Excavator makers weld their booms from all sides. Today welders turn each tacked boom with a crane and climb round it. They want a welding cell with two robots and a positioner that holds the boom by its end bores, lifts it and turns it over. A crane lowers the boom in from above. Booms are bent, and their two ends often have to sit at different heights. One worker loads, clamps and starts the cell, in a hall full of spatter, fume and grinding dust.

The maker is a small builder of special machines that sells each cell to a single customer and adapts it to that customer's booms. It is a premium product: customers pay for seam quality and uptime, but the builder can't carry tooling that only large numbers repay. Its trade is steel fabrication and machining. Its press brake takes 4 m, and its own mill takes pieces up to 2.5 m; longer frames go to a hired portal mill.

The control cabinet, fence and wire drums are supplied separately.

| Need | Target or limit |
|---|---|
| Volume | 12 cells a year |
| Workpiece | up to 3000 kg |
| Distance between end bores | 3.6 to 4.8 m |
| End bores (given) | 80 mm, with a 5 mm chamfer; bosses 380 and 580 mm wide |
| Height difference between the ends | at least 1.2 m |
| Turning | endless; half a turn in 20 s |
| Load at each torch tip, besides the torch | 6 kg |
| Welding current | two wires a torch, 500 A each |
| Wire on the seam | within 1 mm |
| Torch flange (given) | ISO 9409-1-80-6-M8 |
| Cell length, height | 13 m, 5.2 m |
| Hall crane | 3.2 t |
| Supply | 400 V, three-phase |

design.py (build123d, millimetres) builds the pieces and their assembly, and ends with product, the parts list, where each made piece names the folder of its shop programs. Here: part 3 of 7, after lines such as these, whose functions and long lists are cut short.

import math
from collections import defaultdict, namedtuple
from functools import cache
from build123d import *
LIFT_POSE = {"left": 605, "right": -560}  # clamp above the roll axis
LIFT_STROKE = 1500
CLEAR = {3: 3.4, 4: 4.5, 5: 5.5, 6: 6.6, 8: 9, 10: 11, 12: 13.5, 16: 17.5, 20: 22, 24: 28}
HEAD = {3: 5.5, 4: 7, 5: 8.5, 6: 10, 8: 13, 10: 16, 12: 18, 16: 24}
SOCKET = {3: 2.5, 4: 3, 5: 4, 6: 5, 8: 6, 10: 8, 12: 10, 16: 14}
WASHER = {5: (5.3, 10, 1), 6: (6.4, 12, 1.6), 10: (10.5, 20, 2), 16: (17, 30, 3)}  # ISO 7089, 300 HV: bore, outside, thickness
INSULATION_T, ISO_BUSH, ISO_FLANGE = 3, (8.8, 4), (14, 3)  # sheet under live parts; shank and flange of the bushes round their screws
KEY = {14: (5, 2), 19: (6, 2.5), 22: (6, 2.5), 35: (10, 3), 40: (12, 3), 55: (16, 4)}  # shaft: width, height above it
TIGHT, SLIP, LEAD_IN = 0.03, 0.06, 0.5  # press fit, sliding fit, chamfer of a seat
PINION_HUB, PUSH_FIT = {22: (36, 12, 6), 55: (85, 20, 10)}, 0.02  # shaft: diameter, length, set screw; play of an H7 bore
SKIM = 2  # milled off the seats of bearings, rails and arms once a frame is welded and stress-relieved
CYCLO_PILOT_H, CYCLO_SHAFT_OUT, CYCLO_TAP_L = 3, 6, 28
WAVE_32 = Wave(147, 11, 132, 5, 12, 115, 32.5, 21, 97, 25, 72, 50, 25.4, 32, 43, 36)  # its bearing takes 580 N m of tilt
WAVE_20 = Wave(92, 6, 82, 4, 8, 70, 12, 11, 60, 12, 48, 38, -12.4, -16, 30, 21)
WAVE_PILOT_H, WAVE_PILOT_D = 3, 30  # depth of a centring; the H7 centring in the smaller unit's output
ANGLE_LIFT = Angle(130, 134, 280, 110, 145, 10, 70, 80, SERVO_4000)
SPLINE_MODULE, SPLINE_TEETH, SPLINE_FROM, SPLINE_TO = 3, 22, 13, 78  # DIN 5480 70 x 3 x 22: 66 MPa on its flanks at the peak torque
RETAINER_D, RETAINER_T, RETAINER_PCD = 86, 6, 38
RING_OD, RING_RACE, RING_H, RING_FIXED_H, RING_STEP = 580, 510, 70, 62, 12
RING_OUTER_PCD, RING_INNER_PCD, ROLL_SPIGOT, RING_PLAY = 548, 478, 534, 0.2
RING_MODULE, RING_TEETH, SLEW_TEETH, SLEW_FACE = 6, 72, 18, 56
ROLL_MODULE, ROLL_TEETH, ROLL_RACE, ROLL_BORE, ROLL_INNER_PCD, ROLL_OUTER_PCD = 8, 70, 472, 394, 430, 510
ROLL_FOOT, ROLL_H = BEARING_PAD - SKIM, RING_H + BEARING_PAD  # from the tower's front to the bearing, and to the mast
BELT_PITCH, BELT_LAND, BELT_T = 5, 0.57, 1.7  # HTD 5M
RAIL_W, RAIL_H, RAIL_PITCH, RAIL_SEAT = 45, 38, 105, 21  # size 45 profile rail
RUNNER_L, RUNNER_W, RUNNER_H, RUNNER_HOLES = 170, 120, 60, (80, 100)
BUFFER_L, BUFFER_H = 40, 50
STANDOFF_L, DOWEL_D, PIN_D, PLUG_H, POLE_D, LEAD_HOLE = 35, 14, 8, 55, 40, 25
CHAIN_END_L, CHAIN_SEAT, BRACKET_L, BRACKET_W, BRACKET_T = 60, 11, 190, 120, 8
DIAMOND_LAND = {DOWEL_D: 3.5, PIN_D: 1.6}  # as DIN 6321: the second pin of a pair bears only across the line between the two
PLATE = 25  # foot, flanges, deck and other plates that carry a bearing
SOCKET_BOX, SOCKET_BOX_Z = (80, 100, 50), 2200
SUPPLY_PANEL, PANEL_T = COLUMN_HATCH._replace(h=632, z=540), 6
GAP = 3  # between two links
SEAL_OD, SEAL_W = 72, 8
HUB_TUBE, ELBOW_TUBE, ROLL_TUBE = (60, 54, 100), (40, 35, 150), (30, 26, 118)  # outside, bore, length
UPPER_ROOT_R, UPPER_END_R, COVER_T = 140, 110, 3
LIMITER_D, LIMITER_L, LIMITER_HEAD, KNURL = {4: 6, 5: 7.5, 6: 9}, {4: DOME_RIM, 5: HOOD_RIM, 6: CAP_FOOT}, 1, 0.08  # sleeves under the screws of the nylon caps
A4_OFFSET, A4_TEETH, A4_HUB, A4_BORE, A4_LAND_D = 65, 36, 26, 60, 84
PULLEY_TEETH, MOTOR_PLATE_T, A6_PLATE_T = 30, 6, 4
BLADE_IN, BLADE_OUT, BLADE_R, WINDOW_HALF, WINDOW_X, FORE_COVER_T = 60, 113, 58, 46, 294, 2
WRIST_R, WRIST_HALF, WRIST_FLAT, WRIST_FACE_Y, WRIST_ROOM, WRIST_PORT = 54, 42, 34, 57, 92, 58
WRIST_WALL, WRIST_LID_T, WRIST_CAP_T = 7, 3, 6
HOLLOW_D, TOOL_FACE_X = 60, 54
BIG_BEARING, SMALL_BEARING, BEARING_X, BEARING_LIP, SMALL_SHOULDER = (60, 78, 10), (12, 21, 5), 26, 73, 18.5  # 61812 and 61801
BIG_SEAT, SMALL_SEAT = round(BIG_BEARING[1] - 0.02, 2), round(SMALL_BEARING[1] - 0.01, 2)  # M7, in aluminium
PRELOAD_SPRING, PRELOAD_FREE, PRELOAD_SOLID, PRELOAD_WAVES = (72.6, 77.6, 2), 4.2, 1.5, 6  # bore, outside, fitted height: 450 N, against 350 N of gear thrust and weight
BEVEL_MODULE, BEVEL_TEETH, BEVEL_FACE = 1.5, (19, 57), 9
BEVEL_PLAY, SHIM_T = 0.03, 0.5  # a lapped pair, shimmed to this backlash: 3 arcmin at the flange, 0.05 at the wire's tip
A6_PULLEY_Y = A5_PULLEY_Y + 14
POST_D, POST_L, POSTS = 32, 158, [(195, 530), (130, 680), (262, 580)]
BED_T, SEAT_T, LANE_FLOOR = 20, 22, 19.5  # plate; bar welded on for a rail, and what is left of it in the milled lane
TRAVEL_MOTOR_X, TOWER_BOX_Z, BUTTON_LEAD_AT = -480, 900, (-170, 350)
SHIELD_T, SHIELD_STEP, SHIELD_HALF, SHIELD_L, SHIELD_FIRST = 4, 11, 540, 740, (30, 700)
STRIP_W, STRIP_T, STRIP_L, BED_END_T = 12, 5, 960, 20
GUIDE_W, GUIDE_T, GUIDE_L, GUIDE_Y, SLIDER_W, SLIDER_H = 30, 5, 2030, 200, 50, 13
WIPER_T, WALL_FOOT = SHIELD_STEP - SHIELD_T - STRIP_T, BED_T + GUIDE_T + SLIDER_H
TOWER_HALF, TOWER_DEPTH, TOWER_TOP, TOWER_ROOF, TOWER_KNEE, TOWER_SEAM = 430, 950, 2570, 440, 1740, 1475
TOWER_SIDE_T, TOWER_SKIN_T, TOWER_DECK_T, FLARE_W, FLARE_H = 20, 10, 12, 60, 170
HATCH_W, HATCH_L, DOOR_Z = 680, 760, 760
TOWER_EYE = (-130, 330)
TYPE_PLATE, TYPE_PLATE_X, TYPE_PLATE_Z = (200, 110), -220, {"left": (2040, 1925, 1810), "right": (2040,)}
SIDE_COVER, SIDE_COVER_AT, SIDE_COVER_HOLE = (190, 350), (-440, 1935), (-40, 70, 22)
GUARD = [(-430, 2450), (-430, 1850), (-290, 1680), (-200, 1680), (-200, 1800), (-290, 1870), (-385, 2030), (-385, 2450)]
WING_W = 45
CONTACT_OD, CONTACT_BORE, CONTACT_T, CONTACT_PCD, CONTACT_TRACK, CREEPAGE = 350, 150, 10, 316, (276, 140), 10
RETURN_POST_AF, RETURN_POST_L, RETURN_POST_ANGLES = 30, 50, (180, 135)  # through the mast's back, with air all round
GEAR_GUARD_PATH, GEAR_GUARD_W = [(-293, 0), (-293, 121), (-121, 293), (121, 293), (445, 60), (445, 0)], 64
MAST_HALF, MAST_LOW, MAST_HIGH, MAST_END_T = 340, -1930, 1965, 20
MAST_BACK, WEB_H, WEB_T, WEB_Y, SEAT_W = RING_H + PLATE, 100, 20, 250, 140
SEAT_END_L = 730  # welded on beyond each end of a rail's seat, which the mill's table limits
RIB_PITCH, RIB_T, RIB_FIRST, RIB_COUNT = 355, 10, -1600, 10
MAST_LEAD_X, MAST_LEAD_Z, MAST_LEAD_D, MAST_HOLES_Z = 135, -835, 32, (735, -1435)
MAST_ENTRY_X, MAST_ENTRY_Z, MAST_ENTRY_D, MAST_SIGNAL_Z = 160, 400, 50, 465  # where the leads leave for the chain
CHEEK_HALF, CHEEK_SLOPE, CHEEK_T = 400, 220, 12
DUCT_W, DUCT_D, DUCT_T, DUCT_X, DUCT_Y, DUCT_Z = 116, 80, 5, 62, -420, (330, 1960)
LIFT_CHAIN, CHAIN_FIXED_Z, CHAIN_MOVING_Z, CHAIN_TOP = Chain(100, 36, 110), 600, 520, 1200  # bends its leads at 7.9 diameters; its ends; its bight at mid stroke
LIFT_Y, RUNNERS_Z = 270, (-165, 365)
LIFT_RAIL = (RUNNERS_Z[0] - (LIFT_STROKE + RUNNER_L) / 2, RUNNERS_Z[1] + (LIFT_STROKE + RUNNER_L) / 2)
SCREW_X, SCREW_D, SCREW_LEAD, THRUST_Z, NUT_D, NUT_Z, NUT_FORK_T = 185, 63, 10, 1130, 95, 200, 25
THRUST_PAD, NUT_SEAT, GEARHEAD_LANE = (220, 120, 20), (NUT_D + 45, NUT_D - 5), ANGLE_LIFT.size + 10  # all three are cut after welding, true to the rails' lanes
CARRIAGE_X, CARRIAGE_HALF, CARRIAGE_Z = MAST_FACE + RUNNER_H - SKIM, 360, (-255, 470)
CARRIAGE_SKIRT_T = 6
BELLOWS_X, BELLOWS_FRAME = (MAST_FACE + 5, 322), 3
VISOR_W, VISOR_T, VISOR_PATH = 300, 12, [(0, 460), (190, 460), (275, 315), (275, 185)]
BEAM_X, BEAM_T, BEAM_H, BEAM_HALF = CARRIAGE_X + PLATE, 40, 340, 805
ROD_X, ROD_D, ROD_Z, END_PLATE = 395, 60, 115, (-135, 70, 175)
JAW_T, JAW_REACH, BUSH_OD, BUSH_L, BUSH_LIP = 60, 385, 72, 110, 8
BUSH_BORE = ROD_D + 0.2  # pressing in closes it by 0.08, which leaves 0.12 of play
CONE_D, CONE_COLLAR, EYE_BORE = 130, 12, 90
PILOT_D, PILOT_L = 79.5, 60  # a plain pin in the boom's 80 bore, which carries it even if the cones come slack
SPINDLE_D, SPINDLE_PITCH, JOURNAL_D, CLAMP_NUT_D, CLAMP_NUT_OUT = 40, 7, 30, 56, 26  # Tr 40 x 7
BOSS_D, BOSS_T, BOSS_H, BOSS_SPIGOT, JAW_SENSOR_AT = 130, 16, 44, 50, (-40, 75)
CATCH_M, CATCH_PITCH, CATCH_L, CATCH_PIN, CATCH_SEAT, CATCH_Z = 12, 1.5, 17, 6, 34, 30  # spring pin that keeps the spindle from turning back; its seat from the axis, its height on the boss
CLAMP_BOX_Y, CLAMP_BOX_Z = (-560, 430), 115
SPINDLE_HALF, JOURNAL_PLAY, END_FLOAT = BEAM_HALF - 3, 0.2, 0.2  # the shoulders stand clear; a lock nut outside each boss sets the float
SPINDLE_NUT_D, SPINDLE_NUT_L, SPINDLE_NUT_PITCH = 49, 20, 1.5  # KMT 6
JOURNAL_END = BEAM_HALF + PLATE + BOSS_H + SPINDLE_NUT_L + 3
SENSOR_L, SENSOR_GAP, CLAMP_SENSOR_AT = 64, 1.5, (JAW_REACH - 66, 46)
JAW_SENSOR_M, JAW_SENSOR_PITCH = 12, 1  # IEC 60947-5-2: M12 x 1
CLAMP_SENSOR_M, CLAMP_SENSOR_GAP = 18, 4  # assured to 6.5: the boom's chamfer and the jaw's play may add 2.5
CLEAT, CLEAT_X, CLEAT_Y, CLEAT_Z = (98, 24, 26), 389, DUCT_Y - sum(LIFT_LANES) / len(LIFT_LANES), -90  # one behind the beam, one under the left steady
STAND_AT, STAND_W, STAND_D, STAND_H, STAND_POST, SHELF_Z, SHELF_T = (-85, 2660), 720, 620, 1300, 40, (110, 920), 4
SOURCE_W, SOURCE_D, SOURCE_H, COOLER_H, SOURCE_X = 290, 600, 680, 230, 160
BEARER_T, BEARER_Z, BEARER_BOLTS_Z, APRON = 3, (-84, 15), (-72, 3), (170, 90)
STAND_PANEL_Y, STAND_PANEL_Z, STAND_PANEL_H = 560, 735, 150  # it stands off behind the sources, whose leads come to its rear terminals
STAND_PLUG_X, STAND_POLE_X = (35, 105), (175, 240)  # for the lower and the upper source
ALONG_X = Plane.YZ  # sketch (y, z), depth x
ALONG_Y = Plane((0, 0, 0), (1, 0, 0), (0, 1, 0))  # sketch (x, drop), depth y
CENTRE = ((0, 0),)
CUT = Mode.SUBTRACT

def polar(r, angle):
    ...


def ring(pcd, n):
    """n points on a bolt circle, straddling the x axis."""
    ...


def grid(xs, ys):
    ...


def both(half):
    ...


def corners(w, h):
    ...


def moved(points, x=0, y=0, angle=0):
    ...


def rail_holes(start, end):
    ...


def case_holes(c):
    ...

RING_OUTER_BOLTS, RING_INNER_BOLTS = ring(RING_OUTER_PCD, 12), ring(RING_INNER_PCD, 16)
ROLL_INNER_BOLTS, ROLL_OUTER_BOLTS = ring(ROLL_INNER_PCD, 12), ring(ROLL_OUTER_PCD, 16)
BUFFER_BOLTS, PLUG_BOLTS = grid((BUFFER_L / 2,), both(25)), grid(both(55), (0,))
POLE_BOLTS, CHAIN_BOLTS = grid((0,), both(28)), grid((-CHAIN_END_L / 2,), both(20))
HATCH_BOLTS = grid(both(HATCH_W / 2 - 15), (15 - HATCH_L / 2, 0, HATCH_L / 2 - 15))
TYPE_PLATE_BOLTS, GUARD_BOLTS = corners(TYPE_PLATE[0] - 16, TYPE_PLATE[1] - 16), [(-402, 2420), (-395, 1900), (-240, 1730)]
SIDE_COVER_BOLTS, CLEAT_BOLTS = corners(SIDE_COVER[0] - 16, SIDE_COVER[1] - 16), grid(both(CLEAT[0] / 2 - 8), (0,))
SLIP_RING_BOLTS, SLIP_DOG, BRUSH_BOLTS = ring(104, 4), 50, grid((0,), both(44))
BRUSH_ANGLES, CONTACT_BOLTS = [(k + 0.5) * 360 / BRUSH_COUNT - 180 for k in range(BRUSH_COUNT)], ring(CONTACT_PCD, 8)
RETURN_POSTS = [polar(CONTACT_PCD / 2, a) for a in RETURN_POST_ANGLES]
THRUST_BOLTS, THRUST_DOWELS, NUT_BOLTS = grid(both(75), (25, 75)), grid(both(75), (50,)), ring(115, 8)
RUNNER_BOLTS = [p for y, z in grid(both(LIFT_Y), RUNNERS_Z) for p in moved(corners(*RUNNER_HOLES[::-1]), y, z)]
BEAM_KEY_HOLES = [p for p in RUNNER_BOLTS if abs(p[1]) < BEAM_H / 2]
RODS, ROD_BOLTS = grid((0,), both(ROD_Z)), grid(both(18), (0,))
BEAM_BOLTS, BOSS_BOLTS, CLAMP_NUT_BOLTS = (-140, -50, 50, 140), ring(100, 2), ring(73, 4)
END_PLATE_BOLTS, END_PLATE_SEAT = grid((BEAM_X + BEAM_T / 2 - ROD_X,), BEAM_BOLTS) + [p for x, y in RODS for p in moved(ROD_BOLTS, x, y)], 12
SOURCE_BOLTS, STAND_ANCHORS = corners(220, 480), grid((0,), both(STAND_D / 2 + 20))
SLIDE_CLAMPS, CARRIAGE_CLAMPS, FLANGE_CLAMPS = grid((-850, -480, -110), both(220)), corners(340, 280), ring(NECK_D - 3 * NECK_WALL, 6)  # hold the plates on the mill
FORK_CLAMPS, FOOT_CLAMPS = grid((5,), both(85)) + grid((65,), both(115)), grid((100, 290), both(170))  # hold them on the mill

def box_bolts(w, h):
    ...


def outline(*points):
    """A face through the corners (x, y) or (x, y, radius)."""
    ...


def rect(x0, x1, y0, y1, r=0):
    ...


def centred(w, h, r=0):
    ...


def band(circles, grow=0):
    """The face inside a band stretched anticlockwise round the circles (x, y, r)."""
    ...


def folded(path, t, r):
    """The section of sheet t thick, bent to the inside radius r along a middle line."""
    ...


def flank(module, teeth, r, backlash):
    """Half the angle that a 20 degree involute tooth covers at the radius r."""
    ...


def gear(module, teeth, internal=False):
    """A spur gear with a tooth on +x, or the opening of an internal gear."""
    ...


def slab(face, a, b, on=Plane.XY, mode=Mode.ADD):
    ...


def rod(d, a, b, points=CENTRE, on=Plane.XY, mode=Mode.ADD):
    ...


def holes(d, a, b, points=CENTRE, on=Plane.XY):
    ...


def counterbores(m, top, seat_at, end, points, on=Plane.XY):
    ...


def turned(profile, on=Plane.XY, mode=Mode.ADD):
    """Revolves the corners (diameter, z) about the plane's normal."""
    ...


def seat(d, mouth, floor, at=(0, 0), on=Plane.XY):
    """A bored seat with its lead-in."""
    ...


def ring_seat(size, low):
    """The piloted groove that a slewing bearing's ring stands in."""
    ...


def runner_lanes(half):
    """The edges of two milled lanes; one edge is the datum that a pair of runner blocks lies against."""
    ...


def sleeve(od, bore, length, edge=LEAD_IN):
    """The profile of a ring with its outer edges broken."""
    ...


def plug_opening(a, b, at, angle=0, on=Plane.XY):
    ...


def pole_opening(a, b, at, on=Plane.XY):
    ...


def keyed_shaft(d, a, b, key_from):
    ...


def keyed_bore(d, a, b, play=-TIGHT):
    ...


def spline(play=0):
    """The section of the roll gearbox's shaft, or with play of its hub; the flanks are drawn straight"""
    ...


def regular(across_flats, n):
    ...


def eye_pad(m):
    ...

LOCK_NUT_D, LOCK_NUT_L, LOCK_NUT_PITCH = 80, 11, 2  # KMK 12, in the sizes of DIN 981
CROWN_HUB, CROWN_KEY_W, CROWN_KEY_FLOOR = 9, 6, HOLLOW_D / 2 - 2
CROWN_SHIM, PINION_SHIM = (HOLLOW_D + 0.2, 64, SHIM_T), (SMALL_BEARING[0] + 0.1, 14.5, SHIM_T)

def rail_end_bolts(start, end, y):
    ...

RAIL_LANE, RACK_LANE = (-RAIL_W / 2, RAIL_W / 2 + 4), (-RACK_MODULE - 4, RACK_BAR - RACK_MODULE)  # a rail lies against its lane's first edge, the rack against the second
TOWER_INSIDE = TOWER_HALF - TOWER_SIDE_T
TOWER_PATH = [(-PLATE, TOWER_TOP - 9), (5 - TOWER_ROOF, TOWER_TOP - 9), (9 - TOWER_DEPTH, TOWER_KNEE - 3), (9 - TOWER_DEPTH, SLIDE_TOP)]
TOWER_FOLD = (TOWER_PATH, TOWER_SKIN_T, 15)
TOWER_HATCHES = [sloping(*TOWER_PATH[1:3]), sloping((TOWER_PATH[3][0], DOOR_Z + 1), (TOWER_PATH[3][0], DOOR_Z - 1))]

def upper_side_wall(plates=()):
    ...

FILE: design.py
def make_left_upper_side():
    with BuildPart() as side:
        upper_side_wall(TYPE_PLATE_Z["left"])
        slab(Pos(*SIDE_COVER_AT) * centred(SIDE_COVER[0] - 50, SIDE_COVER[1] - 50, 30), 0, TOWER_SIDE_T, mode=CUT)  # to the roll motor's plug
        holes(4, 0, TOWER_SIDE_T, moved(SIDE_COVER_BOLTS, *SIDE_COVER_AT))
    return side.part


def make_right_upper_side():
    with BuildPart() as side:
        upper_side_wall(TYPE_PLATE_Z["right"])
    return side.part


def make_side_cover():
    with BuildPart() as cover:
        slab(centred(*SIDE_COVER, 4), 0, FORE_COVER_T)
        holes(CLEAR[4], 0, FORE_COVER_T, SIDE_COVER_BOLTS)
        holes(SIDE_COVER_HOLE[2], 0, FORE_COVER_T, [SIDE_COVER_HOLE[:2]])
    return cover.part


def make_tower_toe():
    with BuildPart() as toe:
        slab(outline((0, 0), (SHIELD_FIRST[0] - 4, 0), (SHIELD_FIRST[0] - 4, 20), (8, FLARE_H), (0, FLARE_H)), 0, TOWER_SIDE_T)
    return toe.part


def make_eye_pad():
    return eye_pad(24)


def make_tower_deck():
    rear = TOWER_PATH[3][0] + TOWER_SKIN_T / 2
    with BuildPart() as deck:
        slab(rect(-TOWER_DEPTH, -PLATE, *both(TOWER_HALF + 4)), 0, TOWER_DECK_T)
        slab(rect(-TOWER_DEPTH, rear, *both(TOWER_INSIDE + 1)), 0, TOWER_DECK_T, mode=CUT)
        slab(rect(rear + 120, -PLATE - 120, *both(TOWER_INSIDE - 120), 60), 0, TOWER_DECK_T, mode=CUT)
    return deck.part


def make_tower_back():
    with BuildPart() as back:
        slab(folded(*TOWER_FOLD), *both(TOWER_INSIDE))
        for plane in TOWER_HATCHES:
            slab(centred(HATCH_W - 70, HATCH_L - 70, 30), *both(TOWER_SKIN_T), plane, CUT)
            holes(6, *both(TOWER_SKIN_T), HATCH_BOLTS, plane)
        holes(CLEAR[24], TOWER_TOP - 20, TOWER_TOP, grid(TOWER_EYE[:1], both(TOWER_EYE[1])), ALONG_Y)
        holes(LEAD_HOLE, -TOWER_DEPTH, 20 - TOWER_DEPTH, [(BUTTON_LEAD_AT[1], -BUTTON_LEAD_AT[0])], ALONG_X)  # for the button box's cable
    return back.part


def make_tower_hatch():
    with BuildPart() as hatch:
        slab(centred(HATCH_W, HATCH_L, 12), 0, COVER_T)
        holes(CLEAR[6], 0, COVER_T, HATCH_BOLTS)
    return hatch.part


def make_type_plate():
    with BuildPart() as plate:
        slab(centred(*TYPE_PLATE, 4), 0, FORE_COVER_T)
        holes(CLEAR[4], 0, FORE_COVER_T, TYPE_PLATE_BOLTS)
    return plate.part


GEAR_GUARD_FOLD = (GEAR_GUARD_PATH[::-1], COVER_T, COVER_T)


def make_gear_guard():
    with BuildPart() as guard:
        slab(folded(*GEAR_GUARD_FOLD), 0, GEAR_GUARD_W)
    return guard.part


def make_contact_ring():
    """The track of the welding current's return brushes."""
    with BuildPart() as track:
        rod(CONTACT_OD, 0, CONTACT_T)
        holes(CONTACT_BORE, 0, CONTACT_T)
        ring_seat(CONTACT_TRACK, CONTACT_T - SKIM)
        holes(CLEAR[8], 0, CONTACT_T, CONTACT_BOLTS)
        holes(CLEAR[12], 0, CONTACT_T, [(x, -y) for x, y in RETURN_POSTS])
    return track.part


def make_ring_insulator():
    with BuildPart() as sheet:
        rod(CONTACT_OD + 2 * CREEPAGE, 0, INSULATION_T)
        holes(CONTACT_BORE - 2 * CREEPAGE, 0, INSULATION_T)
        holes(CLEAR[6], 0, INSULATION_T, CONTACT_BOLTS)
        holes(RETURN_POST_AF + 6, 0, INSULATION_T, RETURN_POSTS)
    return sheet.part


def make_return_post():
    with BuildPart() as post:
        slab(Rot(0, 0, 90) * regular(RETURN_POST_AF, 6), 0, RETURN_POST_L)
        holes(12, 0, 19)
        holes(12, RETURN_POST_L - 19, RETURN_POST_L)
    return post.part


def make_pinch_guard():
    with BuildPart() as guard:
        slab(outline(*[(*p, 8) for p in GUARD]), 0, TOWER_SIDE_T)
        holes(CLEAR[8], 0, TOWER_SIDE_T, GUARD_BOLTS)
    return guard.part


def make_guard_wing():
    """The pinch guard's return round the tower's corner."""
    with BuildPart() as wing:
        slab(rect(-WING_W, TOWER_SIDE_T, GUARD[1][1], GUARD[0][1], 4), 0, PANEL_T)
    return wing.part


# ---------------------------------------------------------------- mast
def make_mast_back():
    with BuildPart() as back:
        slab(rect(*both(MAST_HALF), MAST_LOW, MAST_HIGH), 0, PLATE)
        holes(12, 0, PLATE, ROLL_OUTER_BOLTS)
        holes(6, 0, PLATE, CONTACT_BOLTS)
        slab(centred(SLIP_DOG + 0.4, SLIP_DOG + 0.4, 8), 0, PLATE, mode=CUT)  # drives the slip ring
        holes(RETURN_POST_AF + 16, 0, PLATE, RETURN_POSTS)
        holes(CLEAR[16], 0, PLATE, moved(THRUST_BOLTS + THRUST_DOWELS, y=THRUST_Z))  # room for taps and reamer
    return back.part


def make_thrust_pad():
    w, h, t = THRUST_PAD
    with BuildPart() as pad:
        slab(Pos(0, THRUST_DOWELS[0][1]) * centred(w, h, 10), 0, t)
        holes(16, 0, t, THRUST_BOLTS)
        holes(DOWEL_D - TIGHT, 0, t, THRUST_DOWELS)
    return pad.part

def make_mast_web():
    with BuildPart() as web:
        slab(rect(0, WEB_H, MAST_LOW, MAST_HIGH), 0, WEB_T)
        holes(MAST_LEAD_D, 0, WEB_T, grid((MAST_LEAD_X - MAST_BACK,), (MAST_LEAD_Z, *MAST_HOLES_Z)))
    return web.part


def make_mast_entry_web():
    with BuildPart() as web:
        slab(rect(0, WEB_H, MAST_LOW, MAST_HIGH), 0, WEB_T)
        holes(MAST_ENTRY_D, 0, WEB_T, [(MAST_ENTRY_X - MAST_BACK, MAST_ENTRY_Z)])
        holes(MAST_LEAD_D, 0, WEB_T, [(MAST_ENTRY_X - MAST_BACK, MAST_SIGNAL_Z)])
    return web.part


def rail_lane():
    """The rail lies against one edge of this lane."""
    return rect(LIFT_RAIL[0] - 11, LIFT_RAIL[1] + 11, *RAIL_LANE, 11)


def make_rail_seat():
    with BuildPart() as strip:
        slab(rect(MAST_LOW + SEAT_END_L, MAST_HIGH - SEAT_END_L, *both(SEAT_W / 2)), 0, SEAT_T)
        slab(rail_lane(), LANE_FLOOR, SEAT_T, mode=CUT)
        holes(12, 0, LANE_FLOOR, grid(rail_holes(*LIFT_RAIL), (0,)))
        holes(10, 0, SEAT_T, rail_end_bolts(*LIFT_RAIL, 0))
    return strip.part


def make_seat_end():
    with BuildPart() as strip:
        slab(rect(0, SEAT_END_L, *both(SEAT_W / 2)), 0, SEAT_T)
    return strip.part


def make_mast_rib():
    with BuildPart() as rib:
        slab(centred(WEB_H, MAST_HALF - WEB_Y - WEB_T / 2), 0, RIB_T)
    return rib.part


def make_mast_cheek():
    with BuildPart() as cheek:
        slab(outline((0, -CHEEK_HALF), (PLATE, -CHEEK_HALF), (PLATE + 80, CHEEK_SLOPE - CHEEK_HALF, 30), (PLATE + 80, CHEEK_HALF - CHEEK_SLOPE, 30), (PLATE, CHEEK_HALF), (0, CHEEK_HALF)), 0, CHEEK_T)
    return cheek.part


def make_mast_head():
    with BuildPart() as head:
        slab(rect(RING_H, BELLOWS_X[1], *both(CARRIAGE_HALF), 6), 0, MAST_END_T)
    return head.part


def make_mast_foot():
    with BuildPart() as foot:
        add(make_mast_head())
        slab(Pos(SCREW_X, 0) * centred(GEARHEAD_LANE, 2 * CARRIAGE_HALF), 0, SKIM, mode=CUT)
        seat(ANGLE_LIFT.pilot + SLIP, SKIM, MAST_END_T, (SCREW_X, 0))
        holes(CLEAR[ANGLE_LIFT.m], 0, MAST_END_T, moved(ring(ANGLE_LIFT.pcd, 4), SCREW_X))
        holes(CLEAR[6], 0, MAST_END_T, FOOT_CLAMPS)
    return foot.part


DUCT_FOLD = ([(DUCT_D, DUCT_W / 2), (-DUCT_T / 2, DUCT_W / 2), (-DUCT_T / 2, -DUCT_W / 2), (DUCT_D, -DUCT_W / 2)], DUCT_T, DUCT_T)
DUCT_ARM = (PLATE, 40, -DUCT_Y - MAST_HALF - (DUCT_W + DUCT_T) / 2)


def make_cable_duct():
    with BuildPart() as duct:
        slab(folded(*DUCT_FOLD), *DUCT_Z)
        holes(5, -DUCT_T, 0, moved(CHAIN_BOLTS, 0, CHAIN_FIXED_Z, 90), ALONG_X)
    return duct.part


def make_duct_arm():
    with BuildPart() as arm:
        slab(centred(*DUCT_ARM[:2]), 0, DUCT_ARM[2])
    return arm.part


def make_chain_bracket():
    with BuildPart() as bracket:
        slab(rect(-BRACKET_L, 0, *both(BRACKET_W / 2)), 0, BRACKET_T)
        holes(5, 0, BRACKET_T, CHAIN_BOLTS)
    return bracket.part


# ---------------------------------------------------------------- carriage and clamp
VISOR_FOLD = (VISOR_PATH, VISOR_T, 20)
JAW_CLAMPS = [*grid((110,), both(100)), *grid((270,), both(70))]
JAW_PLAN, JAW_WINDOW = [(0, ROD_Z, 50), (0, -ROD_Z, 50), (JAW_REACH, 0, 64)], [(125, 0, 62), (275, 0, 40)]
BUSH = [(BUSH_BORE + 1, -BUSH_LIP), (BUSH_OD + 11, -BUSH_LIP), (BUSH_OD + 12, 0.5 - BUSH_LIP), (BUSH_OD + 12, 0), (BUSH_OD + 3 * TIGHT, 0), (BUSH_OD + 3 * TIGHT, BUSH_L - BUSH_LIP - 1),
        (BUSH_OD - 2, BUSH_L - BUSH_LIP), (BUSH_BORE + 1, BUSH_L - BUSH_LIP), (BUSH_BORE, BUSH_L - BUSH_LIP - 0.5), (BUSH_BORE, 0.5 - BUSH_LIP)]
CONE_END = -CONE_COLLAR - (CONE_D - PILOT_D) / 2
MANDREL = [(0, CONE_END - PILOT_L), (PILOT_D - 14, CONE_END - PILOT_L), (PILOT_D, CONE_END - PILOT_L + 12), (PILOT_D, CONE_END),
           (CONE_D, -CONE_COLLAR), (CONE_D, -1), (CONE_D - 2, 0), (ROD_D, 0), (ROD_D, BUSH_L - 0.5), (ROD_D - 2, BUSH_L + 0.5), (0, BUSH_L + 0.5)]
SPINDLE_BOSS = [(JOURNAL_D + JOURNAL_PLAY, -PLATE), (BOSS_SPIGOT - 2, -PLATE), (BOSS_SPIGOT - 0.3, 1 - PLATE), (BOSS_SPIGOT - 0.3, 0), (BOSS_D, 0), (BOSS_D, BOSS_T - 2), (BOSS_D - 4, BOSS_T), (70, BOSS_T), (70, BOSS_H - 2), (66, BOSS_H), (JOURNAL_D + JOURNAL_PLAY, BOSS_H)]


def make_carriage_plate():
    with BuildPart() as plate:
        slab(rect(*both(CARRIAGE_HALF), *CARRIAGE_Z), 0, PLATE)
        for lane in runner_lanes(LIFT_Y):
            slab(rect(*lane, *CARRIAGE_Z), 0, SKIM, mode=CUT)
        holes(CLEAR[12], 0, PLATE, RUNNER_BOLTS)
        holes(CLEAR[6], 0, PLATE, CARRIAGE_CLAMPS)
    return plate.part


def make_carriage_skirt():
    with BuildPart() as skirt:
        slab(rect(BELLOWS_X[0], CARRIAGE_X, *CARRIAGE_Z), 0, CARRIAGE_SKIRT_T)
    return skirt.part


def make_nut_fork():
    """It closes round the nut, which finds its place within 0.5 before its screws are tightened."""
    tip = -NUT_D / 2 - 20.5
    with BuildPart() as fork:
        slab(outline((tip, -65, 30), (CARRIAGE_X - SCREW_X, -150), (CARRIAGE_X - SCREW_X, 150), (tip, 65, 30)), 0, NUT_FORK_T)
        holes(NUT_D + 2, 0, NUT_FORK_T)
        ring_seat(NUT_SEAT, NUT_FORK_T - SKIM)
        holes(10, 0, NUT_FORK_T, NUT_BOLTS)
        holes(CLEAR[6], 0, NUT_FORK_T, FORK_CLAMPS)
    return fork.part


def make_clamp_beam():
    with BuildPart() as beam:
        slab(centred(2 * BEAM_HALF, BEAM_H), 0, BEAM_T)
        holes(23, 0, BEAM_T, BEAM_KEY_HOLES)
        holes(5, 0, 13, moved(CLEAT_BOLTS, CLEAT_Y, CLEAT_Z))
        for s, y in zip((-1, 1), CLAMP_BOX_Y):
            holes(5, 0, 13, moved(box_bolts(*SOCKET_BOX[:2]), y, CLAMP_BOX_Z))
            holes(12, s * BEAM_HALF, s * (BEAM_HALF - 24), grid(BEAM_BOLTS, (BEAM_T / 2,)), ALONG_X)
    return beam.part


def make_visor():
    with BuildPart() as visor:
        slab(folded(*VISOR_FOLD), *both(VISOR_W / 2))
    return visor.part


def make_rod_steady():
    with BuildPart() as steady:
        slab(outline((BEAM_X + BEAM_T - ROD_X, -BEAM_H / 2), (55, -BEAM_H / 2, 10), (55, BEAM_H / 2, 30), (BEAM_X + BEAM_T - ROD_X, BEAM_H / 2)), 0, PLATE)
        holes(ROD_D + 0.4, 0, PLATE, RODS)
        holes(SPINDLE_D + 6, 0, PLATE)
        holes(5, -BEAM_H / 2, 13 - BEAM_H / 2, moved(CLEAT_BOLTS, CLEAT_X - ROD_X, -PLATE / 2), ALONG_Y)
    return steady.part


def make_end_plate():
    with BuildPart() as plate:
        slab(rect(*END_PLATE[:2], *both(END_PLATE[2]), 6), 0, PLATE)
        holes(BOSS_SPIGOT, 0, PLATE)
        holes(8, 0, PLATE, BOSS_BOLTS)
        holes(JAW_SENSOR_M, 0, PLATE, [JAW_SENSOR_AT])
        holes(PIN_D - TIGHT, 0, PLATE, RODS)
        counterbores(12, PLATE, END_PLATE_SEAT, 0, END_PLATE_BOLTS)
    return plate.part


def make_guide_rod():
    with BuildPart() as bar:
        rod(ROD_D, *both(BEAM_HALF))
        for s in (-1, 1):
            holes(12, s * BEAM_HALF, s * (BEAM_HALF - 24), ROD_BOLTS)
            holes(PIN_D + PUSH_FIT, s * BEAM_HALF, s * (BEAM_HALF - 14))
    return bar.part


def make_jaw():
    with BuildPart() as jaw:
        slab(band(JAW_PLAN), 0, JAW_T)
        slab(band(JAW_WINDOW), 0, JAW_T, mode=CUT)
        for at in RODS:
            seat(BUSH_OD, JAW_T, 0, at)
        seat(BUSH_OD, JAW_T, 0, (JAW_REACH, 0))
        seat(CLAMP_NUT_D, JAW_T, 0)
        holes(8, JAW_T - 19, JAW_T, CLAMP_NUT_BOLTS)
        holes(CLAMP_SENSOR_M, 0, JAW_T / 2, [CLAMP_SENSOR_AT])
        holes(CLAMP_SENSOR_M + 1, JAW_T / 2, JAW_T, [CLAMP_SENSOR_AT])
        holes(CLEAR[6], 0, JAW_T, JAW_CLAMPS)  # hold it on the mill
    return jaw.part


def make_jaw_bush():
    with BuildPart() as bush:
        turned(BUSH)
    return bush.part


def make_mandrel():
    with BuildPart() as mandrel:
        turned(MANDREL)
        holes(12, BUSH_L - 25.5, BUSH_L + 0.5)
    return mandrel.part


def make_mandrel_washer():
    with BuildPart() as washer:
        rod(BUSH_OD, 0, BUSH_LIP)
        holes(CLEAR[12], 0, BUSH_LIP)
    return washer.part


def make_spindle_boss():
    with BuildPart() as boss:
        turned(SPINDLE_BOSS)
        holes(CLEAR[8], 0, BOSS_T, BOSS_BOLTS)
    return boss.part


def make_lock_boss():
    """The boss on the worker's side, which takes the spindle's catch."""
    with BuildPart() as boss:
        add(make_spindle_boss())
        holes(CATCH_M, 0, CATCH_SEAT, [(0, CATCH_Z)], ALONG_X)
        holes(20, CATCH_SEAT, BOSS_D, [(0, CATCH_Z)], ALONG_X)
    return boss.part


# ---------------------------------------------------------------- stand for the welding sources
STAND_FOOT_X = (STAND_W - STAND_POST) / 2
STAND_POST_Y = (STAND_D - STAND_POST) / 2 - 10
BEARER_X, BEARER_Y = STAND_W / 2 - STAND_POST + BEARER_T / 2, STAND_POST_Y - (STAND_POST + BEARER_T) / 2
BEARER_FOLD = ([(STAND_W / 2, BEARER_Y), (BEARER_X, BEARER_Y), (BEARER_X, -BEARER_Y), (STAND_W / 2, -BEARER_Y)], BEARER_T, BEARER_T)
BEARER_BOLTS = grid((STAND_FOOT_X,), BEARER_BOLTS_Z)
STAND_PANEL_FOLD = ([(STAND_FOOT_X, STAND_POST_Y + STAND_POST / 2), (STAND_FOOT_X, STAND_PANEL_Y), (-STAND_FOOT_X, STAND_PANEL_Y), (-STAND_FOOT_X, STAND_POST_Y + STAND_POST / 2)], PANEL_T, PANEL_T)
SHELF_HALF = STAND_W / 2 - STAND_POST - SHELF_T / 2
SHELF_FOLD = ([(-SHELF_HALF, -70), (-SHELF_HALF, -SHELF_T / 2), (SHELF_HALF, -SHELF_T / 2), (SHELF_HALF, -70)], SHELF_T, SHELF_T)


def make_stand_foot():
    with BuildPart() as foot:
        slab(centred(70, STAND_D + 120), 0, PLATE)
        holes(CLEAR[24], 0, PLATE, STAND_ANCHORS)
    return foot.part


def make_stand_post():
    with BuildPart() as post:
        slab(centred(STAND_POST, STAND_POST, 6), PLATE, STAND_H)
        slab(centred(STAND_POST - 6, STAND_POST - 6, 3), 0, STAND_H, mode=CUT)
        holes(CLEAR[8], *both(STAND_POST), [(0, shelf + z) for shelf, z in grid(SHELF_Z, BEARER_BOLTS_Z)], Plane.XZ)
    return post.part


def make_stand_shelf():
    with BuildPart() as shelf:
        slab(folded(*SHELF_FOLD), *both(STAND_D / 2))
        holes(CLEAR[8], -2 * SHELF_T, 0, [p for x in both(SOURCE_X) for p in moved(SOURCE_BOLTS, x)], ALONG_Y)
    return shelf.part


def make_shelf_bearer():
    with BuildPart() as bearer:
        slab(folded(*BEARER_FOLD), *BEARER_Z)
        holes(CLEAR[8], *both(STAND_D), BEARER_BOLTS, Plane.XZ)
    return bearer.part


def make_shelf_apron():
    with BuildPart() as apron:
        slab(rect(*both(APRON[0] / 2), -APRON[1], 0), 0, SHELF_T)
    return apron.part


def make_stand_panel():
    face = Plane.XZ.offset(-STAND_PANEL_Y)
    with BuildPart() as panel:
        slab(folded(*STAND_PANEL_FOLD), *both(STAND_PANEL_H / 2))
        for plug, pole in zip(STAND_PLUG_X, STAND_POLE_X):
            for s in (-1, 1):
                plug_opening(*both(PANEL_T), (s * plug, 0), 90, face)
                pole_opening(*both(PANEL_T), (s * pole, 0), face)
    return panel.part


# ---------------------------------------------------------------- bought: fasteners and bearings
def make_screw(m, length):
    """ISO 4762."""
    with BuildPart() as screw:
        turned([(0, -length), (0.8 * m, -length), (m, 0.1 * m - length), (m, 0), (HEAD[m], 0), (HEAD[m], m), (0, m)])
        slab(regular(SOCKET[m], 6), m / 2, m, mode=CUT)
    return screw.part


def make_washer(bore, od, t):
    """Also a shim, or a conical spring washer that its screw has pressed flat."""
    with BuildPart() as washer:
        rod(od, 0, t)
        holes(bore, 0, t)
    return washer.part


def make_insulating_bush():
    with BuildPart() as bush:
        rod(ISO_BUSH[0], -ISO_BUSH[1], 0)
        rod(ISO_FLANGE[0], 0, ISO_FLANGE[1])
        holes(WASHER[6][0], -ISO_BUSH[1], ISO_FLANGE[1])
    return bush.part


def make_preload_spring():
    """Three nested turns of waved strip at their fitted height, drawn as one"""
    bore, od, high = PRELOAD_SPRING
    wave = (high - PRELOAD_SOLID) / 2
    rims = [Edge.make_spline([(*polar(d / 2, a), wave + polar(wave, PRELOAD_WAVES * a)[0]) for a in range(0, 360, 5)], periodic=True) for d in (bore, od)]
    with BuildPart() as spring:
        extrude(Face.make_surface_from_curves(*rims), amount=PRELOAD_SOLID, dir=(0, 0, 1))
    return spring.part


def make_set_screw(m, length):
    """ISO 4026."""
    with BuildPart() as screw:
        turned([(0, 0), (0.7 * m, 0), (m, 0.15 * m), (m, length), (0, length)])
        slab(regular(m / 2, 6), length - 0.4 * m, length, mode=CUT)
    return screw.part


def make_nut_m4():
    with BuildPart() as nut:
        slab(regular(7, 6), 0, 3.5)
        rod(6.6, 0, 5)
        holes(4, 0, 5)
    return nut.part


def make_nut_m8():
    """ISO 4032."""
    with BuildPart() as nut:
        slab(Rot(0, 0, 30) * regular(13, 6), 0, 6.8)
        holes(8, 0, 6.8)
    return nut.part


def make_limiter(m):
    """Takes a screw's preload off a nylon cap; its knurl is drawn plain"""
    with BuildPart() as limiter:
        rod(LIMITER_D[m] + KNURL, -LIMITER_L[m], 0)
        rod(LIMITER_D[m] + 3, 0, LIMITER_HEAD)
        holes(CLEAR[m], -LIMITER_L[m], LIMITER_HEAD)
    return limiter.part


def make_dowel(d, length):
    """ISO 2338."""
    with BuildPart() as pin:
        turned(sleeve(d, 0, length, min(1, d / 10)))
    return pin.part


def make_diamond_pin(d, length):
    """Its free half is relieved along x, toward its round partner."""
    land, r = DIAMOND_LAND[d] / 2, d / 2
    relief = outline((land, -r), (d, -r), (d, r), (land, r), (0.7 * r, 0))
    with BuildPart() as pin:
        add(make_dowel(d, length))
        for angle in (0, 180):
            slab(Rot(0, 0, angle) * relief, length / 2, length, mode=CUT)
    return pin.part


def make_anchor(plate):
    """M24 anchor with its washer and nut."""
    with BuildPart() as anchor:
        rod(24, -plate, 32)  # ends at the floor, without its length in the concrete
        rod(44, 0, 4)
        slab(regular(36, 6), 4, 25)
    return anchor.part


def make_eye_bolt(m, eye):
    """DIN 580."""
    with BuildPart() as bolt:
        rod(m, -1.5 * m, 0)
        rod(eye, 0, 0.3 * eye)
        with Locations(Pos(0, 0, 0.95 * eye) * Rot(90, 0, 0)):
            Torus(0.7 * eye, 0.2 * eye)
    return bolt.part


def make_standoff():
    with BuildPart() as post:
        slab(regular(7, 6), 0, STANDOFF_L)
        rod(4, -8, 0)
        holes(4, STANDOFF_L - 12, STANDOFF_L)
    return post.part


def make_insulator():
    with BuildPart() as post:
        rod(POST_D, 0, POST_L - 20)
        slab(regular(27, 6), POST_L - 20, POST_L)
        rod(12, -20, 0)
        holes(10, POST_L - 20, POST_L)
    return post.part


def make_bearing_ring(size, outer):
    bore, od, width = size
    pitch, play = (bore + od) / 2, 0.1 if outer else -0.1
    face = pitch + (od - bore) * (0.2 if outer else -0.2)
    with BuildPart() as race:
        turned([(od if outer else bore, 0), (face, 0), (face, width / 4), (pitch + play, width / 4), (pitch + 1 + play, width / 2), (pitch + play, 3 * width / 4), (face, 3 * width / 4), (face, width), (od if outer else bore, width)])
    return race.part


def make_shaft_seal():
    with BuildPart() as seal:
        turned([(HUB_TUBE[0], 0), (SEAL_OD + 0.1, 0), (SEAL_OD + 0.1, SEAL_W), (SEAL_OD - 3, SEAL_W), (SEAL_OD - 3, 2), (HUB_TUBE[0] + 4, 2), (HUB_TUBE[0] + 4, 6), (HUB_TUBE[0], 6)])
    return seal.part


def make_lock_nut():
    """KMK 12: a grub screw presses its threaded steel insert onto the shaft."""
    with BuildPart() as nut:
        turned([(HOLLOW_D, 0), (73, 0), (LOCK_NUT_D, 2), (LOCK_NUT_D, LOCK_NUT_L), (HOLLOW_D, LOCK_NUT_L)])
        for angle in range(0, 360, 90):
            slab(Rot(0, 0, angle) * rect(LOCK_NUT_D / 2 - 3, LOCK_NUT_D, *both(3.5)), 0, LOCK_NUT_L, mode=CUT)
    return nut.part


def make_spindle_nut():
    """KMT 6: three brass pins lock it on the thread, wherever it is set."""
    with BuildPart() as nut:
        turned([(JOURNAL_D, 0), (SPINDLE_NUT_D - 5, 0), (SPINDLE_NUT_D, 2), (SPINDLE_NUT_D, SPINDLE_NUT_L), (JOURNAL_D, SPINDLE_NUT_L)])
        for angle in range(0, 360, 90):
            slab(Rot(0, 0, angle) * rect(SPINDLE_NUT_D / 2 - 2, SPINDLE_NUT_D, *both(2.5)), 0, SPINDLE_NUT_L, mode=CUT)
    return nut.part


# ---------------------------------------------------------------- bought: motors and gearing
def make_servo_stator(s):
    with BuildPart() as stator:
        slab(centred(s.flange, s.flange, s.flange / 20), -s.flange / 10, 0)
        slab(regular(s.flange, 8), -0.62 * s.length, 0)
        rod(s.pilot - SLIP, 0, 3)
        holes(CLEAR[s.m], -s.flange / 10, 0, ring(s.pcd, 4))
        holes(s.flange / 2 + 1, -0.62 * s.length, -0.12 * s.length)
        holes(s.shaft + 0.2, -s.length, 3)
    return stator.part


def make_servo_brake(s):
    with BuildPart() as brake:
        rod(0.86 * s.flange, -0.82 * s.length, -0.62 * s.length)
        slab(rect(0, s.flange / 2, *both(s.flange / 6)), -0.82 * s.length, -0.62 * s.length)  # socket for power, brake and encoder
        holes(0.6 * s.flange + 1, -0.72 * s.length, -0.62 * s.length)
        holes(s.shaft + 1, -s.length, 0)
    return brake.part


def make_servo_encoder(s):
    with BuildPart() as encoder:
        turned([(0, -s.length), (0.5 * s.flange, -s.length), (0.56 * s.flange, 3 - s.length), (0.56 * s.flange, -0.82 * s.length), (0.46 * s.flange, -0.82 * s.length), (0.46 * s.flange, -0.94 * s.length), (0, -0.94 * s.length)])
    return encoder.part


def make_servo_rotor(s):
    with BuildPart() as rotor:
        keyed_shaft(s.shaft, -0.9 * s.length, s.reach, 0.4 * s.reach)
        rod(s.flange / 2, -0.58 * s.length, -0.14 * s.length)
        rod(0.6 * s.flange, -0.7 * s.length, -0.66 * s.length)
        rod(0.4 * s.flange, -0.9 * s.length, -0.88 * s.length)
    return rotor.part


def make_cyclo_case(c):
    with BuildPart() as case:
        inner, body = c.out + 0.4, c.body - SLIP
        turned([(inner, -GAP), (body - 2, -GAP), (body, -GAP - 1), (body, -c.seat), (c.od, -c.seat), (c.od, -c.back), (body, -c.back), (body, 1 - c.end), (body - 2, -c.end), (inner, -c.end),
                (inner, -c.back), (inner + 8, -c.back), (inner + 8, -c.seat), (inner, -c.seat)])
        holes(CLEAR[c.m], -c.back, -c.seat, case_holes(c))
    return case.part


def make_cyclo_output(c):
    with BuildPart() as carrier:
        bore = c.shaft + 0.4
        turned([(bore, CYCLO_PILOT_H), (c.pilot - 1, CYCLO_PILOT_H), (c.pilot - SLIP, CYCLO_PILOT_H - 0.5), (c.pilot - SLIP, 0), (c.out, 0), (c.out, -c.end), (bore, -c.end)])
        turned([(c.out, 0.2 - c.back), (c.out + 8, 0.2 - c.back), (c.out + 8, -c.seat - 0.2), (c.out, -c.seat - 0.2)])
        holes(bore + 8, -c.back, -c.seat)
        counterbores(c.out_m, -c.end, -c.head, 0, ring(c.out_pcd, c.out_n))
    return carrier.part


def make_cyclo_input(c):
    end = -c.end - CYCLO_SHAFT_OUT
    with BuildPart() as shaft:
        rod(c.shaft, end, -2)
        rod(c.shaft + 8, 0.2 - c.back, -c.seat - 0.2)
        rod(c.bore + 6 - SLIP, end - 4, end)
        Hole(c.bore / 2)
        holes(5, end, end + 12, ring(c.shaft_pcd, 6))
    return shaft.part


def make_wave_case(w):
    with BuildPart() as case:
        rod(w.body - SLIP, -w.depth, w.nose)
        chamfer(case.edges().filter_by(GeomType.CIRCLE), 0.8)
        rod(w.od, 0, w.flange)
        holes(CLEAR[w.m], 0, w.flange, ring(w.pcd, w.n))
        holes(w.out + 0.6, 2, w.out_z)
        Hole(w.bore / 2 + 3.3)
    return case.part


def make_wave_output(w, centring=0):
    with BuildPart() as disc:
        rod(w.out, 2.3, w.out_z)
        holes(w.m, 0.4 * w.out_z, w.out_z, ring(w.out_pcd, w.n))
        Hole(w.bore / 2 + 3.3)
        if centring:
            seat(centring, w.out_z, w.out_z - WAVE_PILOT_H - LEAD_IN)
    return disc.part


def make_wave_input(w):
    with BuildPart() as shaft:
        rod(w.bore + 6, min(w.end, -w.depth), max(w.end, w.out_z - WAVE_PILOT_H - 1))
        rod(w.shaft, w.neck, w.end)
        holes(3, w.neck, w.end, ring(w.shaft_pcd, 6))
        Hole(w.bore / 2)
    return shaft.part


def make_planet_case(p):
    s = p.motor
    with BuildPart() as case:
        rod(p.body, -p.length, 0)
        rod(p.flange, -p.lip, 0)
        rod(p.pilot, 0, 8)
        slab(centred(s.flange + 4, s.flange + 4, 8), -p.length, 30 - p.length)
        holes(p.body - 50, -150, -30)
        holes(p.shaft + 0.2, -p.length, 8)
        holes(s.pilot, -p.length, 5 - p.length)
        holes(CLEAR[p.m], -p.lip, 0, ring(p.pcd, p.n))
        holes(s.m, -p.length, 22 - p.length, ring(s.pcd, 4))
    return case.part


def make_planet_output(p, splined=False):
    with BuildPart() as carrier:
        if splined:
            rod(p.shaft, -40, SPLINE_FROM)
            rod(RETAINER_D, SPLINE_FROM - 4, SPLINE_FROM)
            slab(spline(), SPLINE_FROM, p.reach)
            holes(8, p.reach - 20, p.reach, ring(RETAINER_PCD, 3))
        else:
            keyed_shaft(p.shaft, -40, p.reach, 14)
        rod(p.body - 52, -149.7, -31)
        holes(30.4, -150, -90)
    return carrier.part


def make_planet_input(p):
    with BuildPart() as coupling:
        rod(p.shaft, 6 - p.length, -150)
        rod(30, -150, -91)
        keyed_bore(p.motor.shaft, -p.length, p.motor.reach + 1 - p.length)
    return coupling.part


def angle_motor_face(a):
    """The motor's flange on a right-angle gearhead."""
    return Plane((a.neck, 0, -a.depth / 2), (0, 1, 0), (-1, 0, 0))


def make_angle_case(a):
    s, face = a.motor, angle_motor_face(a)
    with BuildPart() as case:
        slab(centred(a.size, a.size, 2), -a.depth, 0)
        rod(s.flange - 4, 0, a.neck, on=face)
        slab(centred(s.flange, s.flange, 2), 0, s.flange / 4, face)
        rod(a.pilot, 0, 3)
        holes(a.shaft + 15, 6 - a.depth, -6)
        holes(a.shaft + 0.2, -6, 3)
        holes(s.shaft + 12.2, 0, a.neck, on=face)
        holes(s.pilot, 0, 4, on=face)
        holes(s.m, 0, s.flange / 4, ring(s.pcd, 4), face)
        holes(a.m, -2 * a.m, 0, ring(a.pcd, 4))
    return case.part


def make_angle_output(a, bore=0):
    with BuildPart() as shaft:
        rod(a.shaft + 14, 6.5 - a.depth, -6.5)
        if bore:
            rod(a.shaft, -7, a.reach)
            keyed_bore(bore, 20, a.reach)
        else:
            keyed_shaft(a.shaft, -7, a.reach, a.reach - 12)
    return shaft.part


def make_angle_input(a):
    with BuildPart() as coupling:
        rod(a.motor.shaft + 12, 5, a.neck - a.shaft / 2 - 7.2)
        keyed_bore(a.motor.shaft, 0, a.motor.reach + 1)
    return coupling.part


def raceway(d, low, high):
    mid = (RING_STEP + RING_FIXED_H) / 2
    return [(d, low), (d, mid - 8), (d + 16, mid), (d, mid + 8), (d, high)]


def make_slewing_outer_ring():
    with BuildPart() as outer:
        turned([*raceway(RING_RACE + 0.4, -SKIM, RING_FIXED_H), (RING_OD, RING_FIXED_H), (RING_OD, -SKIM)])
        holes(16, -SKIM, 30, RING_OUTER_BOLTS)
    return outer.part


def make_slewing_inner_ring():
    with BuildPart() as inner:
        turned([(0, RING_STEP), *raceway(RING_RACE, RING_STEP, RING_H + SKIM), (0, RING_H + SKIM)])
        counterbores(12, RING_STEP, RING_STEP + 14, RING_H + SKIM, RING_INNER_BOLTS)
        slab(gear(RING_MODULE, RING_TEETH, internal=True), 0, RING_H + SKIM, mode=CUT)
    return inner.part


def make_roll_inner_ring():
    with BuildPart() as inner:
        turned([(ROLL_BORE, ROLL_FOOT), *raceway(ROLL_RACE, ROLL_FOOT, RING_FIXED_H), (ROLL_BORE, RING_FIXED_H)])
        holes(16, ROLL_FOOT, 40, ROLL_INNER_BOLTS)
    return inner.part


def make_roll_outer_ring():
    with BuildPart() as outer:
        slab(gear(ROLL_MODULE, ROLL_TEETH), RING_STEP, RING_STEP + SLEW_FACE)
        rod(ROLL_SPIGOT, RING_STEP, RING_H + SKIM)
        turned([(0, 0), *raceway(ROLL_RACE + 0.4, 0, RING_H + SKIM), (0, RING_H + SKIM)], mode=CUT)
        counterbores(12, RING_STEP, RING_STEP + 14, RING_H + SKIM, ROLL_OUTER_BOLTS)
    return outer.part


def make_roll_pinion():
    """Measured from the gearbox's flange; the hub stands on the shaft's shoulder."""
    low = PLATE + RING_STEP
    with BuildPart() as wheel:
        slab(gear(ROLL_MODULE, SLEW_TEETH), low, low + SLEW_FACE)
        rod(102, SPLINE_FROM, low)
        slab(spline(TIGHT), SPLINE_FROM, SPLINE_TO, mode=CUT)
        holes(RETAINER_D + 2, SPLINE_TO, low + SLEW_FACE)
    return wheel.part


def make_pinion_retainer():
    with BuildPart() as retainer:
        rod(RETAINER_D, 0, RETAINER_T)
        holes(CLEAR[8], 0, RETAINER_T, ring(RETAINER_PCD, 3))
    return retainer.part


def pulley_r(teeth):
    return teeth * BELT_PITCH / (2 * math.pi) - BELT_LAND


def pulley_rim(teeth, low, top, flanged=True):
    r = pulley_r(teeth)
    rod(2 * r, low, top)
    holes(3.2, low, top, ring(2 * r - 1, teeth))
    for z in (low, top - 1) if flanged else ():
        rod(2 * r + 5, z, z + 1)


def wave_collar(w, top):
    """A pulley's hub, centred on the end of a strain wave reducer's input."""
    turned([(w.shaft + PUSH_FIT, 0), (w.shaft + PUSH_FIT, LEAD_IN - WAVE_PILOT_H), (w.shaft + 2 * LEAD_IN, -WAVE_PILOT_H), (w.shaft + 6, -WAVE_PILOT_H), (w.shaft + 6, 0)])
    counterbores(3, top, 7, 0, ring(w.shaft_pcd, 6))


def make_a4_pulley():
    """It has no flanges, so that the belt slides on as the motor goes in."""
    w, top = WAVE_32, A4_HUB + 12
    with BuildPart() as pulley:
        pulley_rim(A4_TEETH, A4_HUB, top, flanged=False)
        rod(w.shaft + 6, 0, A4_HUB)
        wave_collar(w, top)
        holes(ROLL_TUBE[0] + GAP, 0, top)
    return pulley.part


def make_a5_pulley():
    """It carries the bevel pinion's second bearing against a shoulder."""
    with BuildPart() as pulley:
        pulley_rim(PULLEY_TEETH, 0, 12)
        wave_collar(WAVE_20, 12)
        holes(SMALL_SHOULDER, 0, 12)
        seat(SMALL_SEAT, 12, 2)
    return pulley.part


def make_pulley(teeth, width, bore, pcd=0, m=0, hub=0):
    """An HTD 5M pulley, keyed to a shaft or screwed by its hub to a reducer's hollow input."""
    top = hub + width + 3
    with BuildPart() as pulley:
        pulley_rim(teeth, hub, top)
        if hub:
            rod(pcd + 16, 0, hub)
            holes(bore + 6, 0, 5)
            holes(bore, 0, top)
            counterbores(m, top, 2 * m + 1, 0, ring(pcd, 6))
        elif bore in KEY:
            keyed_bore(bore, 0, top)
        else:
            holes(bore - TIGHT, 0, top)
            slab(rect(bore / 2 - 1, bore, *both(bore / 2)), 0, top)
    return pulley.part


def make_belt(teeth, distance, width):
    path = [(0, 0, pulley_r(teeth[0])), (distance, 0, pulley_r(teeth[1]))]
    with BuildPart() as belt:  # drawn without its teeth
        slab(band(path, BELT_T), *both(width / 2))
        slab(band(path), *both(width / 2), mode=CUT)
    return belt.part


def bevel_teeth(teeth, mate):
    """The teeth and root cone of a straight bevel gear whose apex is the origin and whose back is toward +z."""
    m, cone = BEVEL_MODULE, math.atan2(teeth, mate)
    length, virtual = m * math.hypot(teeth, mate) / 2, teeth / math.cos(cone)
    side = [polar(m * (virtual / 2 + h), flank(m, virtual, m * (virtual / 2 + h), BEVEL_PLAY / 2)) for h in (-1.5, -0.6, -0.3, 0, 0.5, 1)]
    profile = moved([*[(x, -y) for x, y in side], *side[::-1]], -m * virtual / 2)
    toe = 1 - BEVEL_FACE / length
    with BuildPart(mode=Mode.PRIVATE) as tooth:
        loft([Rot(0, math.degrees(cone), 0) * Pos(0, 0, f * length) * outline(*[(f * x, f * y) for x, y in profile]) for f in (toe, 1)], ruled=True)
    r, z = m * (teeth / 2 - 1.25 * math.cos(cone)), m * (mate / 2 + 1.25 * math.sin(cone))
    near, far = toe - 0.01, 1.01
    turned([(0, near * z), (2 * near * r, near * z), (2 * far * r, far * z), (2 * far * r, z + 2), (0, z + 2)])
    with PolarLocations(0, teeth):
        add(tooth.part)

def make_bevel_pinion():
    d, end = SMALL_BEARING[0], A6_PULLEY_Y + 12
    with BuildPart() as shaft:
        bevel_teeth(*BEVEL_TEETH)
        rod(PINION_SHIM[1], 44, WRIST_FACE_Y - WRIST_WALL - SHIM_T)
        rod(d, 44, end)
        slab(rect(d / 2 - 1, d, *both(d)), A6_PULLEY_Y, end, mode=CUT)
    return shaft.part


def make_crown_wheel():
    with BuildPart() as wheel:
        bevel_teeth(*BEVEL_TEETH[::-1])
        rod(82, BEARING_X - CROWN_HUB, BEARING_X - 3)
        rod(65, BEARING_X - 3, BEARING_X)
        holes(65, 0, BEARING_X - CROWN_HUB)
        holes(HOLLOW_D + PUSH_FIT, 0, BEARING_X)
        slab(rect(CROWN_KEY_FLOOR + 0.2, HOLLOW_D / 2 + 1, *both(CROWN_KEY_W / 2 - 0.02)), BEARING_X - CROWN_HUB, BEARING_X)
    return wheel.part


# ---------------------------------------------------------------- bought: guides and screws
def rail_section(play=0):
    side = [(RAIL_W / 2, 0), (RAIL_W / 2, 14), (RAIL_W / 2 - 6, 20), (RAIL_W / 2 - 6, 24), (RAIL_W / 2, 30), (RAIL_W / 2, RAIL_H + play)]
    return outline(*[(y + play, z) for y, z in side], *[(-y - play, z) for y, z in side[::-1]])


def make_rail(start, end):
    with BuildPart() as rail:
        slab(rail_section(), start, end, ALONG_X)
        counterbores(12, RAIL_H, RAIL_SEAT, 0, grid(rail_holes(start, end), (0,)))
    return rail.part


def make_runner_block():
    with BuildPart() as block:
        slab(centred(RUNNER_L, 84), 10, RUNNER_H - 2)
        slab(centred(RUNNER_L - 40, RUNNER_W), RUNNER_H - 22, RUNNER_H)
        slab(rail_section(0.05), *both(RUNNER_L), ALONG_X, CUT)
        holes(12, RUNNER_H - 22, RUNNER_H, corners(*RUNNER_HOLES))
    return block.part


def make_end_buffer():
    with BuildPart() as buffer:
        slab(rect(0, BUFFER_L, -38, 38, 4), 0, BUFFER_H)
        counterbores(10, BUFFER_H, 15, 0, BUFFER_BOLTS)
    return buffer.part


def make_cover_slider():
    """It straddles its guide strip."""
    with BuildPart() as slider:
        slab(centred(STRIP_W - 1, SLIDER_W), 0, SLIDER_H + GUIDE_T - 1)
        slab(centred(STRIP_W, GUIDE_W + 0.8), SLIDER_H, SLIDER_H + GUIDE_T, mode=CUT)
        counterbores(5, SLIDER_H, 6, 0, CENTRE)
    return slider.part


def make_cover_wiper():
    with BuildPart() as wiper:
        slab(rect(1, STRIP_W, *both(STRIP_L / 2)), -WIPER_T, 0)
    return wiper.part


def make_ball_screw():
    with BuildPart() as screw:
        rod(SCREW_D, NUT_Z - LIFT_STROKE / 2 - 120, THRUST_Z - 1)
        rod(50, MAST_LOW + 64, THRUST_Z + 125)
        rod(72, THRUST_Z + 100.1, THRUST_Z + 122)
        keyed_shaft(40, MAST_LOW + 4, MAST_LOW + 66, MAST_LOW + 6)
    return screw.part


def make_ball_nut():
    with BuildPart() as nut:
        turned([(SCREW_D, -70), (NUT_D - 5, -70), (NUT_D - 5, -20), (NUT_D + 40, -20), (NUT_D + 40, 0), (NUT_D, 0), (NUT_D, 110), (SCREW_D, 110)])
        holes(CLEAR[10], -20, 0, NUT_BOLTS)
    return nut.part


def make_thrust_block():
    high = SCREW_X - MAST_BACK - THRUST_PAD[2]
    with BuildPart() as block:
        slab(outline((-100, 0), (100, 0), (100, 40), (55, 40), (55, high + 55, 20), (-55, high + 55, 20), (-55, 40), (-100, 40)), -100, 0, Plane.XZ)
        holes(50.1, -100, 0, [(0, high)], Plane.XZ)
        holes(CLEAR[16], 0, 40, THRUST_BOLTS)
        holes(DOWEL_D + SLIP, 0, 40, THRUST_DOWELS)
    return block.part


def make_clamp_spindle():
    with BuildPart() as spindle:
        rod(SPINDLE_D, *both(SPINDLE_HALF))
        rod(JOURNAL_D, *both(JOURNAL_END))
        slab(regular(24, 6), *both(JOURNAL_END + 20))
        for angle in range(30, 390, 60):  # for the catch, at either end
            holes(CATCH_PIN + 0.5, 9, JOURNAL_D, grid((0,), both(BEAM_HALF + PLATE + CATCH_Z)), Plane(Rot(0, 0, angle) * Location(ALONG_X)))
    return spindle.part


def make_spindle_catch():
    """Its pin is drawn resting on the journal, between two holes."""
    with BuildPart() as plunger:
        rod(CATCH_M, -CATCH_L, 0)
        rod(CATCH_PIN, (JOURNAL_D + JOURNAL_PLAY) / 2 - CATCH_SEAT, 0)
        slab(regular(14, 6), 0, 8)
        rod(10, 8, 12)
        rod(21, 12, 32)
    return plunger.part


def make_clamp_nut():
    with BuildPart() as nut:
        turned([(SPINDLE_D, -50), (CLAMP_NUT_D - SLIP, -50), (CLAMP_NUT_D - SLIP, 0), (90, 0), (90, 14), (CLAMP_NUT_D, 14), (CLAMP_NUT_D, CLAMP_NUT_OUT), (SPINDLE_D, CLAMP_NUT_OUT)])
        holes(CLEAR[8], 0, 14, CLAMP_NUT_BOLTS)
    return nut.part


def bellows_ends(side, upper):
    return (LIFT_POSE[side] + CARRIAGE_Z[1], MAST_HIGH) if upper else (MAST_LOW, LIFT_POSE[side] + CARRIAGE_Z[0])
